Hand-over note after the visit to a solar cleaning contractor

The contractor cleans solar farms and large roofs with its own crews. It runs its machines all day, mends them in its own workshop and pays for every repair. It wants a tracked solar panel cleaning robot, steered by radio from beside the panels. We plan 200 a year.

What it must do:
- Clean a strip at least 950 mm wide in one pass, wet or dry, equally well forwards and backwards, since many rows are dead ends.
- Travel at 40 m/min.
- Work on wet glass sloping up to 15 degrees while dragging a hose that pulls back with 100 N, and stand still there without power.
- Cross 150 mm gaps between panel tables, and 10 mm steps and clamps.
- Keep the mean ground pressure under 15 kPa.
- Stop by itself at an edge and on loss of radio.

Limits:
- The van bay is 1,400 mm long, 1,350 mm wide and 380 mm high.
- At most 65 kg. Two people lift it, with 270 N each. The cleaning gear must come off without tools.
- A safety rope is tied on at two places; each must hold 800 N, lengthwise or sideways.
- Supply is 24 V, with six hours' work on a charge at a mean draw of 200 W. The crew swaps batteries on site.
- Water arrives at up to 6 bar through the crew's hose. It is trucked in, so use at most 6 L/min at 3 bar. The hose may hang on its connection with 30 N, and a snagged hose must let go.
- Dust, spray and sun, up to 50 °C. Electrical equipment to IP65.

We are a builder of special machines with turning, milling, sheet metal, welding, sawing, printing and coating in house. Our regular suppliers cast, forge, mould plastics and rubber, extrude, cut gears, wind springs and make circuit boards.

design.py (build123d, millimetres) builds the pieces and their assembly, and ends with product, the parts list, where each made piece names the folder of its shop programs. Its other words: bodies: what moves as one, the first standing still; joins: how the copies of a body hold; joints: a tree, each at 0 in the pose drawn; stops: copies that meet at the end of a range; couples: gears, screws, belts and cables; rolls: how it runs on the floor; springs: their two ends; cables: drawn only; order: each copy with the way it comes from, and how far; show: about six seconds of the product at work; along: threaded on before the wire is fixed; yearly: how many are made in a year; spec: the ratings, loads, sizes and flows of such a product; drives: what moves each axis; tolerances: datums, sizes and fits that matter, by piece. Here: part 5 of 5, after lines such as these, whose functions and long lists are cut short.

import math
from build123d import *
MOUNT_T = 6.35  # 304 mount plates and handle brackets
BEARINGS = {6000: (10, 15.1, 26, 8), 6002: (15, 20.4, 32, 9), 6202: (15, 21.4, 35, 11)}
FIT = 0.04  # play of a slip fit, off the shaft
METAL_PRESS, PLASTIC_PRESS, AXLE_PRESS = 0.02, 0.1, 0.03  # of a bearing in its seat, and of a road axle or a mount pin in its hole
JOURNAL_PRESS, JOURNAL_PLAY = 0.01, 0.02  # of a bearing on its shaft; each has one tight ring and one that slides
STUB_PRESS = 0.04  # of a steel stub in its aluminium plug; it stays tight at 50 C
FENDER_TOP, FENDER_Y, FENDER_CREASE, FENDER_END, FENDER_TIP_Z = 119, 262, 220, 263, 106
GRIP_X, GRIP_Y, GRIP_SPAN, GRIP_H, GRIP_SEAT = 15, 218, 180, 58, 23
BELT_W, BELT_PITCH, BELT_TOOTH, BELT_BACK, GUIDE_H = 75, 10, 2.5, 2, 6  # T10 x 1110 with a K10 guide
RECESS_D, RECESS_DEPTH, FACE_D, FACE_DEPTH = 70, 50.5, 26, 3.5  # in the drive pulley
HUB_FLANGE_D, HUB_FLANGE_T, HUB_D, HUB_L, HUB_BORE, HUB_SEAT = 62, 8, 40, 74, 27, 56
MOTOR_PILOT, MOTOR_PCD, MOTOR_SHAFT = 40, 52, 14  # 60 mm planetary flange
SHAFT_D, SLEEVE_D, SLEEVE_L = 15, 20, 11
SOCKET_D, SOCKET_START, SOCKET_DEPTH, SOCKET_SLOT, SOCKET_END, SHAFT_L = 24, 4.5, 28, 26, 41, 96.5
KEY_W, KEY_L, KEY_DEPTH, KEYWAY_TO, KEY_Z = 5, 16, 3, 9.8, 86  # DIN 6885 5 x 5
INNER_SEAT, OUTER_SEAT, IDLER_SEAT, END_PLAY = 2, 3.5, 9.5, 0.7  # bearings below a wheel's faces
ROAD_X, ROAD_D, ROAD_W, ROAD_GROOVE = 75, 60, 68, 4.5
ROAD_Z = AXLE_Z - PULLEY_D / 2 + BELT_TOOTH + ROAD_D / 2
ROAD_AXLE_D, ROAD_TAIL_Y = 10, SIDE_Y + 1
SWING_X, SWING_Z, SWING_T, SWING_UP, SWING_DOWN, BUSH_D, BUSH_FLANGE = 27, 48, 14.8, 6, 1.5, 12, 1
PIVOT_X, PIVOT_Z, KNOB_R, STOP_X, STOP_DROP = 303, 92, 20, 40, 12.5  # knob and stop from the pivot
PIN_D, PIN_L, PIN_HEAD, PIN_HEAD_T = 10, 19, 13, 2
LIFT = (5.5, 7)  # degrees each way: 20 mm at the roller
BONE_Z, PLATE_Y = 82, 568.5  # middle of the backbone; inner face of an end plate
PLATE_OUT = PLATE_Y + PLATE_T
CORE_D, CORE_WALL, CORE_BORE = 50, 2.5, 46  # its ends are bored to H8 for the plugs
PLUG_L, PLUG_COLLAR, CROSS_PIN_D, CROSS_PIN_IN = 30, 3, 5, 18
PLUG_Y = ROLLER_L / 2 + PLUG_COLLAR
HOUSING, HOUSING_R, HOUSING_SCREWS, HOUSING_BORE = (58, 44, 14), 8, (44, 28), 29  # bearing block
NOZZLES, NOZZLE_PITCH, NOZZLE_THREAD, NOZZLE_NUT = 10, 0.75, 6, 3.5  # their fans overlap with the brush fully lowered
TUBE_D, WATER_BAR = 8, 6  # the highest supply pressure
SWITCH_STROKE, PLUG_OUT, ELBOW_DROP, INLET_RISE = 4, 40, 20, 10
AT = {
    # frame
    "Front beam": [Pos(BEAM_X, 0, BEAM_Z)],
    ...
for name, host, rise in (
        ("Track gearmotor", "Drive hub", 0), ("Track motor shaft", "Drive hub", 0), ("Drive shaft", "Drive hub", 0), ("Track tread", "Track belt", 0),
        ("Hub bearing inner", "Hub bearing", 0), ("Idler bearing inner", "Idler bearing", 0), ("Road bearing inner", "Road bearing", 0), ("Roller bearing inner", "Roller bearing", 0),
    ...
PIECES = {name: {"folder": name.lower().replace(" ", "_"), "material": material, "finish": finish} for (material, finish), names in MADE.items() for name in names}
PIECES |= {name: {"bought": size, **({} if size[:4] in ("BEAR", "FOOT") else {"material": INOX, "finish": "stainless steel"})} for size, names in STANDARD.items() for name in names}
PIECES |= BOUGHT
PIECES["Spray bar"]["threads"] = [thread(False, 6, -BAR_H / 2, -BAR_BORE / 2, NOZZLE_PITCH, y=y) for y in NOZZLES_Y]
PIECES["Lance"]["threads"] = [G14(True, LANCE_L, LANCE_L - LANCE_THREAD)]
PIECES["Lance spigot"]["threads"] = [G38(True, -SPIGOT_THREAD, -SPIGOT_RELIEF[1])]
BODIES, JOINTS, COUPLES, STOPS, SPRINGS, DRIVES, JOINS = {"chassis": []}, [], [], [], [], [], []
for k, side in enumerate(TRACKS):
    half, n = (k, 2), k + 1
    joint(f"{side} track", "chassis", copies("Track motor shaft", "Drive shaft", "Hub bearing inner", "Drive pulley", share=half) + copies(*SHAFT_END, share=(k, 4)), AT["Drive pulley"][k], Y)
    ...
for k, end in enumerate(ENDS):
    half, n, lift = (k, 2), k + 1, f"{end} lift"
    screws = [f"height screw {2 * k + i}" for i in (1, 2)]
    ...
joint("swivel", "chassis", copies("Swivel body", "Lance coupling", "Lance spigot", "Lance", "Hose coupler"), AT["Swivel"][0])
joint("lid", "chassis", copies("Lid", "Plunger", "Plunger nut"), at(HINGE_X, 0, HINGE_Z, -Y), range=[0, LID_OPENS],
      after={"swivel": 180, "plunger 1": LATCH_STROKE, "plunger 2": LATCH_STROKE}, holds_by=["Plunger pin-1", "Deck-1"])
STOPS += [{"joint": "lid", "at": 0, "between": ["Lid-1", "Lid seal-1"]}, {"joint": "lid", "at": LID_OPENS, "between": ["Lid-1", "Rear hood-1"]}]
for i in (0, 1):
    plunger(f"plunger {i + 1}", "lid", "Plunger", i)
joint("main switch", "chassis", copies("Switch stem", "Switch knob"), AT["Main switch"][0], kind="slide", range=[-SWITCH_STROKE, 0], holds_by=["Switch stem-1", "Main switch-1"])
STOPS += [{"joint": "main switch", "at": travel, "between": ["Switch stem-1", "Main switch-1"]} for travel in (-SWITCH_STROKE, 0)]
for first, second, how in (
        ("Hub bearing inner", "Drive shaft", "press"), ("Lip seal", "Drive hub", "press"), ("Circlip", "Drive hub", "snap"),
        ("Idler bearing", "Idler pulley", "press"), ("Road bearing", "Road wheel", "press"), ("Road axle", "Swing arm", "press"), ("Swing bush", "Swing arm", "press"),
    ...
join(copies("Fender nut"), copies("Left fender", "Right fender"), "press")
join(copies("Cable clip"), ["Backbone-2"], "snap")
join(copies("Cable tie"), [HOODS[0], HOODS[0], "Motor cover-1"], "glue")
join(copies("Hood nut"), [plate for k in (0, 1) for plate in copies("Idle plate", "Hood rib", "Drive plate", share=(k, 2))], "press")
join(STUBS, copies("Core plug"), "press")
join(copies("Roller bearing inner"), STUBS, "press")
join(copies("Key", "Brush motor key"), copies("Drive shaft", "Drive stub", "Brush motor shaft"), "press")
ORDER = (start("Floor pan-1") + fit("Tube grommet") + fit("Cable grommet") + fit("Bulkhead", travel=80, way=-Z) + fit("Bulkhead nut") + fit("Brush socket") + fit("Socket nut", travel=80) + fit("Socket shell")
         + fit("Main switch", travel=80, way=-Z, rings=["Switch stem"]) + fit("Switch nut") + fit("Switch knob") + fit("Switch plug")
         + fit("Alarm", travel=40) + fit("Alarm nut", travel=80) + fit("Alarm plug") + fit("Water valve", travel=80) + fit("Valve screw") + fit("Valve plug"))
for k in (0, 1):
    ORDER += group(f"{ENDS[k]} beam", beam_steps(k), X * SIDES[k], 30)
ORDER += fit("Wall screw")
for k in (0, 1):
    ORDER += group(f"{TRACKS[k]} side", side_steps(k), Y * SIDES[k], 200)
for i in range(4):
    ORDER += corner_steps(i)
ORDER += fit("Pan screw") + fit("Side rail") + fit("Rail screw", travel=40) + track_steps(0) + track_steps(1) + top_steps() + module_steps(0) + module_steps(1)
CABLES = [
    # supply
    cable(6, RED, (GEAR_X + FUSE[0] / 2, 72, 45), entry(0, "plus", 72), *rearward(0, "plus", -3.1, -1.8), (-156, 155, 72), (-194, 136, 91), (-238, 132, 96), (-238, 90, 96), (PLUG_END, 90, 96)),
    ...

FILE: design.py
SEATS = {  # the band of each fit, about its diameter as drawn: band, diameter, z, and x, y of its axis
    "Drive hub": [("H7", BEARINGS[6002][2], HUB_SEAT + 4), ("H8", MOTOR_PILOT, 2)],
    "Drive shaft": [("js6", SHAFT_D + JOURNAL_PRESS, HUB_SEAT + 4), ("js7", SHAFT_D - FIT, KEY_Z - KEY_L), ("H7", MOTOR_SHAFT, SOCKET_DEPTH / 2)],
    "Shaft sleeve": [("H8", SHAFT_D, SLEEVE_L / 2), ("h9", SLEEVE_D, SLEEVE_L / 2)],
    "Drive pulley": [("H7", SHAFT_D, RECESS_DEPTH + 10)],
    "Idler pulley": [("JS6", BEARINGS[6002][2] - METAL_PRESS, z) for z in (INNER_SEAT + 4, BELT_W - IDLER_SEAT - 4)],
    "Idler axle": [("js6", BEARINGS[6002][0] - JOURNAL_PLAY, BELT_W / 2)],
    "Road wheel": [("JS9", BEARINGS[6000][2] - PLASTIC_PRESS, z) for z in (INNER_SEAT + 4, ROAD_W - OUTER_SEAT - 4)],
    "Road axle": [("js6", ROAD_AXLE_D + AXLE_PRESS, -SWING_T / 2), ("js6", ROAD_AXLE_D - JOURNAL_PLAY, ROAD_W / 2)],
    "Swing arm": [("H7", BUSH_D, SWING_T / 2), ("H7", ROAD_AXLE_D, SWING_T / 2, ROAD_X - SWING_X, ROAD_Z - SWING_Z)],
    "Mount plate": [("H7", PIN_D, MOUNT_T / 2), ("H7", PIN_D, MOUNT_T / 2, STOP_X, -STOP_DROP)],
    "Mount pin": [("js6", PIN_D + AXLE_PRESS, -MOUNT_T / 2), ("js9", PIN_D - FIT, PIN_L / 2)],
    "Bearing block": [("H7", BEARINGS[6202][2], HOUSING[2] - 5)],
    "Core plug": [("H7", SHAFT_D, PLUG_L / 4), ("js8", CORE_BORE - FIT, PLUG_L / 4)],
    "Drive stub": [("js6", SHAFT_D + JOURNAL_PRESS, PLATE_Y - PLUG_Y - 5), ("js6", SHAFT_D - JOURNAL_PLAY, PLATE_Y - PLUG_Y + 5), ("js6", SHAFT_D + STUB_PRESS, -PLUG_L / 4)],
    "Idle stub": [("js6", SHAFT_D + JOURNAL_PRESS, PLATE_OUT - PLUG_Y + 5), ("js6", SHAFT_D + STUB_PRESS, -PLUG_L / 4)],
}
PINNED = [["Mount plate", beam] for beam in ("Front beam", "Rear beam")]  # the dowels' holes are cut through both at assembly


def band(size, d, z, x=0, y=0):
    return {"at": [x, y + d / 2, z], "size": size}


def flow(inlet, outlet, bore):
    """Each mouth is a piece, which copy, and a point in it."""
    mouths = [[*(AT[name][i] * Pos(point)).position] for name, i, point in (inlet, outlet)]
    return {"of": "water", "bar": WATER_BAR, "in": mouths[0], "out": mouths[1], "bore": bore}


product = {
    "name": "Tracked solar panel cleaning robot",
    "yearly": 200,
    "pieces": PIECES,
    "bodies": BODIES,
    "joins": JOINS,
    "joints": JOINTS,
    "stops": STOPS,
    "couples": COUPLES,
    "springs": SPRINGS,
    "drives": DRIVES,
    "rolls": {"along": [1, 0, 0], "wheels": [["left track", "Drive pulley-1"], ["right track", "Drive pulley-2"]], "driven_by": "left track"},
    "cables": CABLES,
    "order": ORDER,
    "tolerances": {name: {"general": "ISO 2768-mK", "features": [band(*seat) for seat in seats]} for name, seats in SEATS.items()} | {"together": PINNED},
    "show": [{"move": {"front brush motor": 720, "rear brush motor": 720}, "seconds": 1, "steady": True},
             {"move": {"left track": 540, "right track": 540, "front brush motor": 2520, "rear brush motor": 2520, "swivel": 40}, "seconds": 2.5, "steady": True},
             {"move": {"left track": 0, "right track": 0, "front brush motor": 4320, "rear brush motor": 4320, "swivel": -40}, "seconds": 2.5, "steady": True},
             {"move": {"front lift": LIFT[0], "rear lift": LIFT[1], "swivel": 0}, "seconds": 1}],
    "spec": {"grams": 51000,  # estimate: a chassis of 23 kg, the battery of 8 kg and two brush modules of 10 kg
             "volts": 24, "watts": 200, "run_hours": 6, "ip": 65,  # box, battery, motors, valves, sensors, switch and plugs are sealed each by itself; the tub round them drains
             # a safety rope's bridle goes round both carry handles and rides up to their bars; together they take three times the robot's weight
             "loads": [{"on": "Carry handle-1", "newtons": 800, "way": [-1, 0, 0]},
                       {"on": "Carry handle-2", "newtons": 800, "way": [0, -1, 0], "at": [GRIP_X, -GRIP_Y, FENDER_TOP + GRIP_H - 7]},
                       {"on": "Hose coupler-1", "newtons": 30, "way": [0, 0, -1]}, {"on": "Carry handle-1", "newtons": 270, "way": [0, 0, 1]}, {"in": "Spray bar-1", "bar": WATER_BAR}],
             "flows": [flow(("Hose coupler", 0, (0, 0, 30)), ("Swivel elbow", 0, (16, 0, ELBOW_DROP)), 5),
                       *[flow(("Spray bar elbow", k, (16, 0, INLET_RISE)), ("Nozzle", NOZZLES * k + NOZZLES // 2, (0, 0, 4)), 3) for k in (0, 1)]]},
}
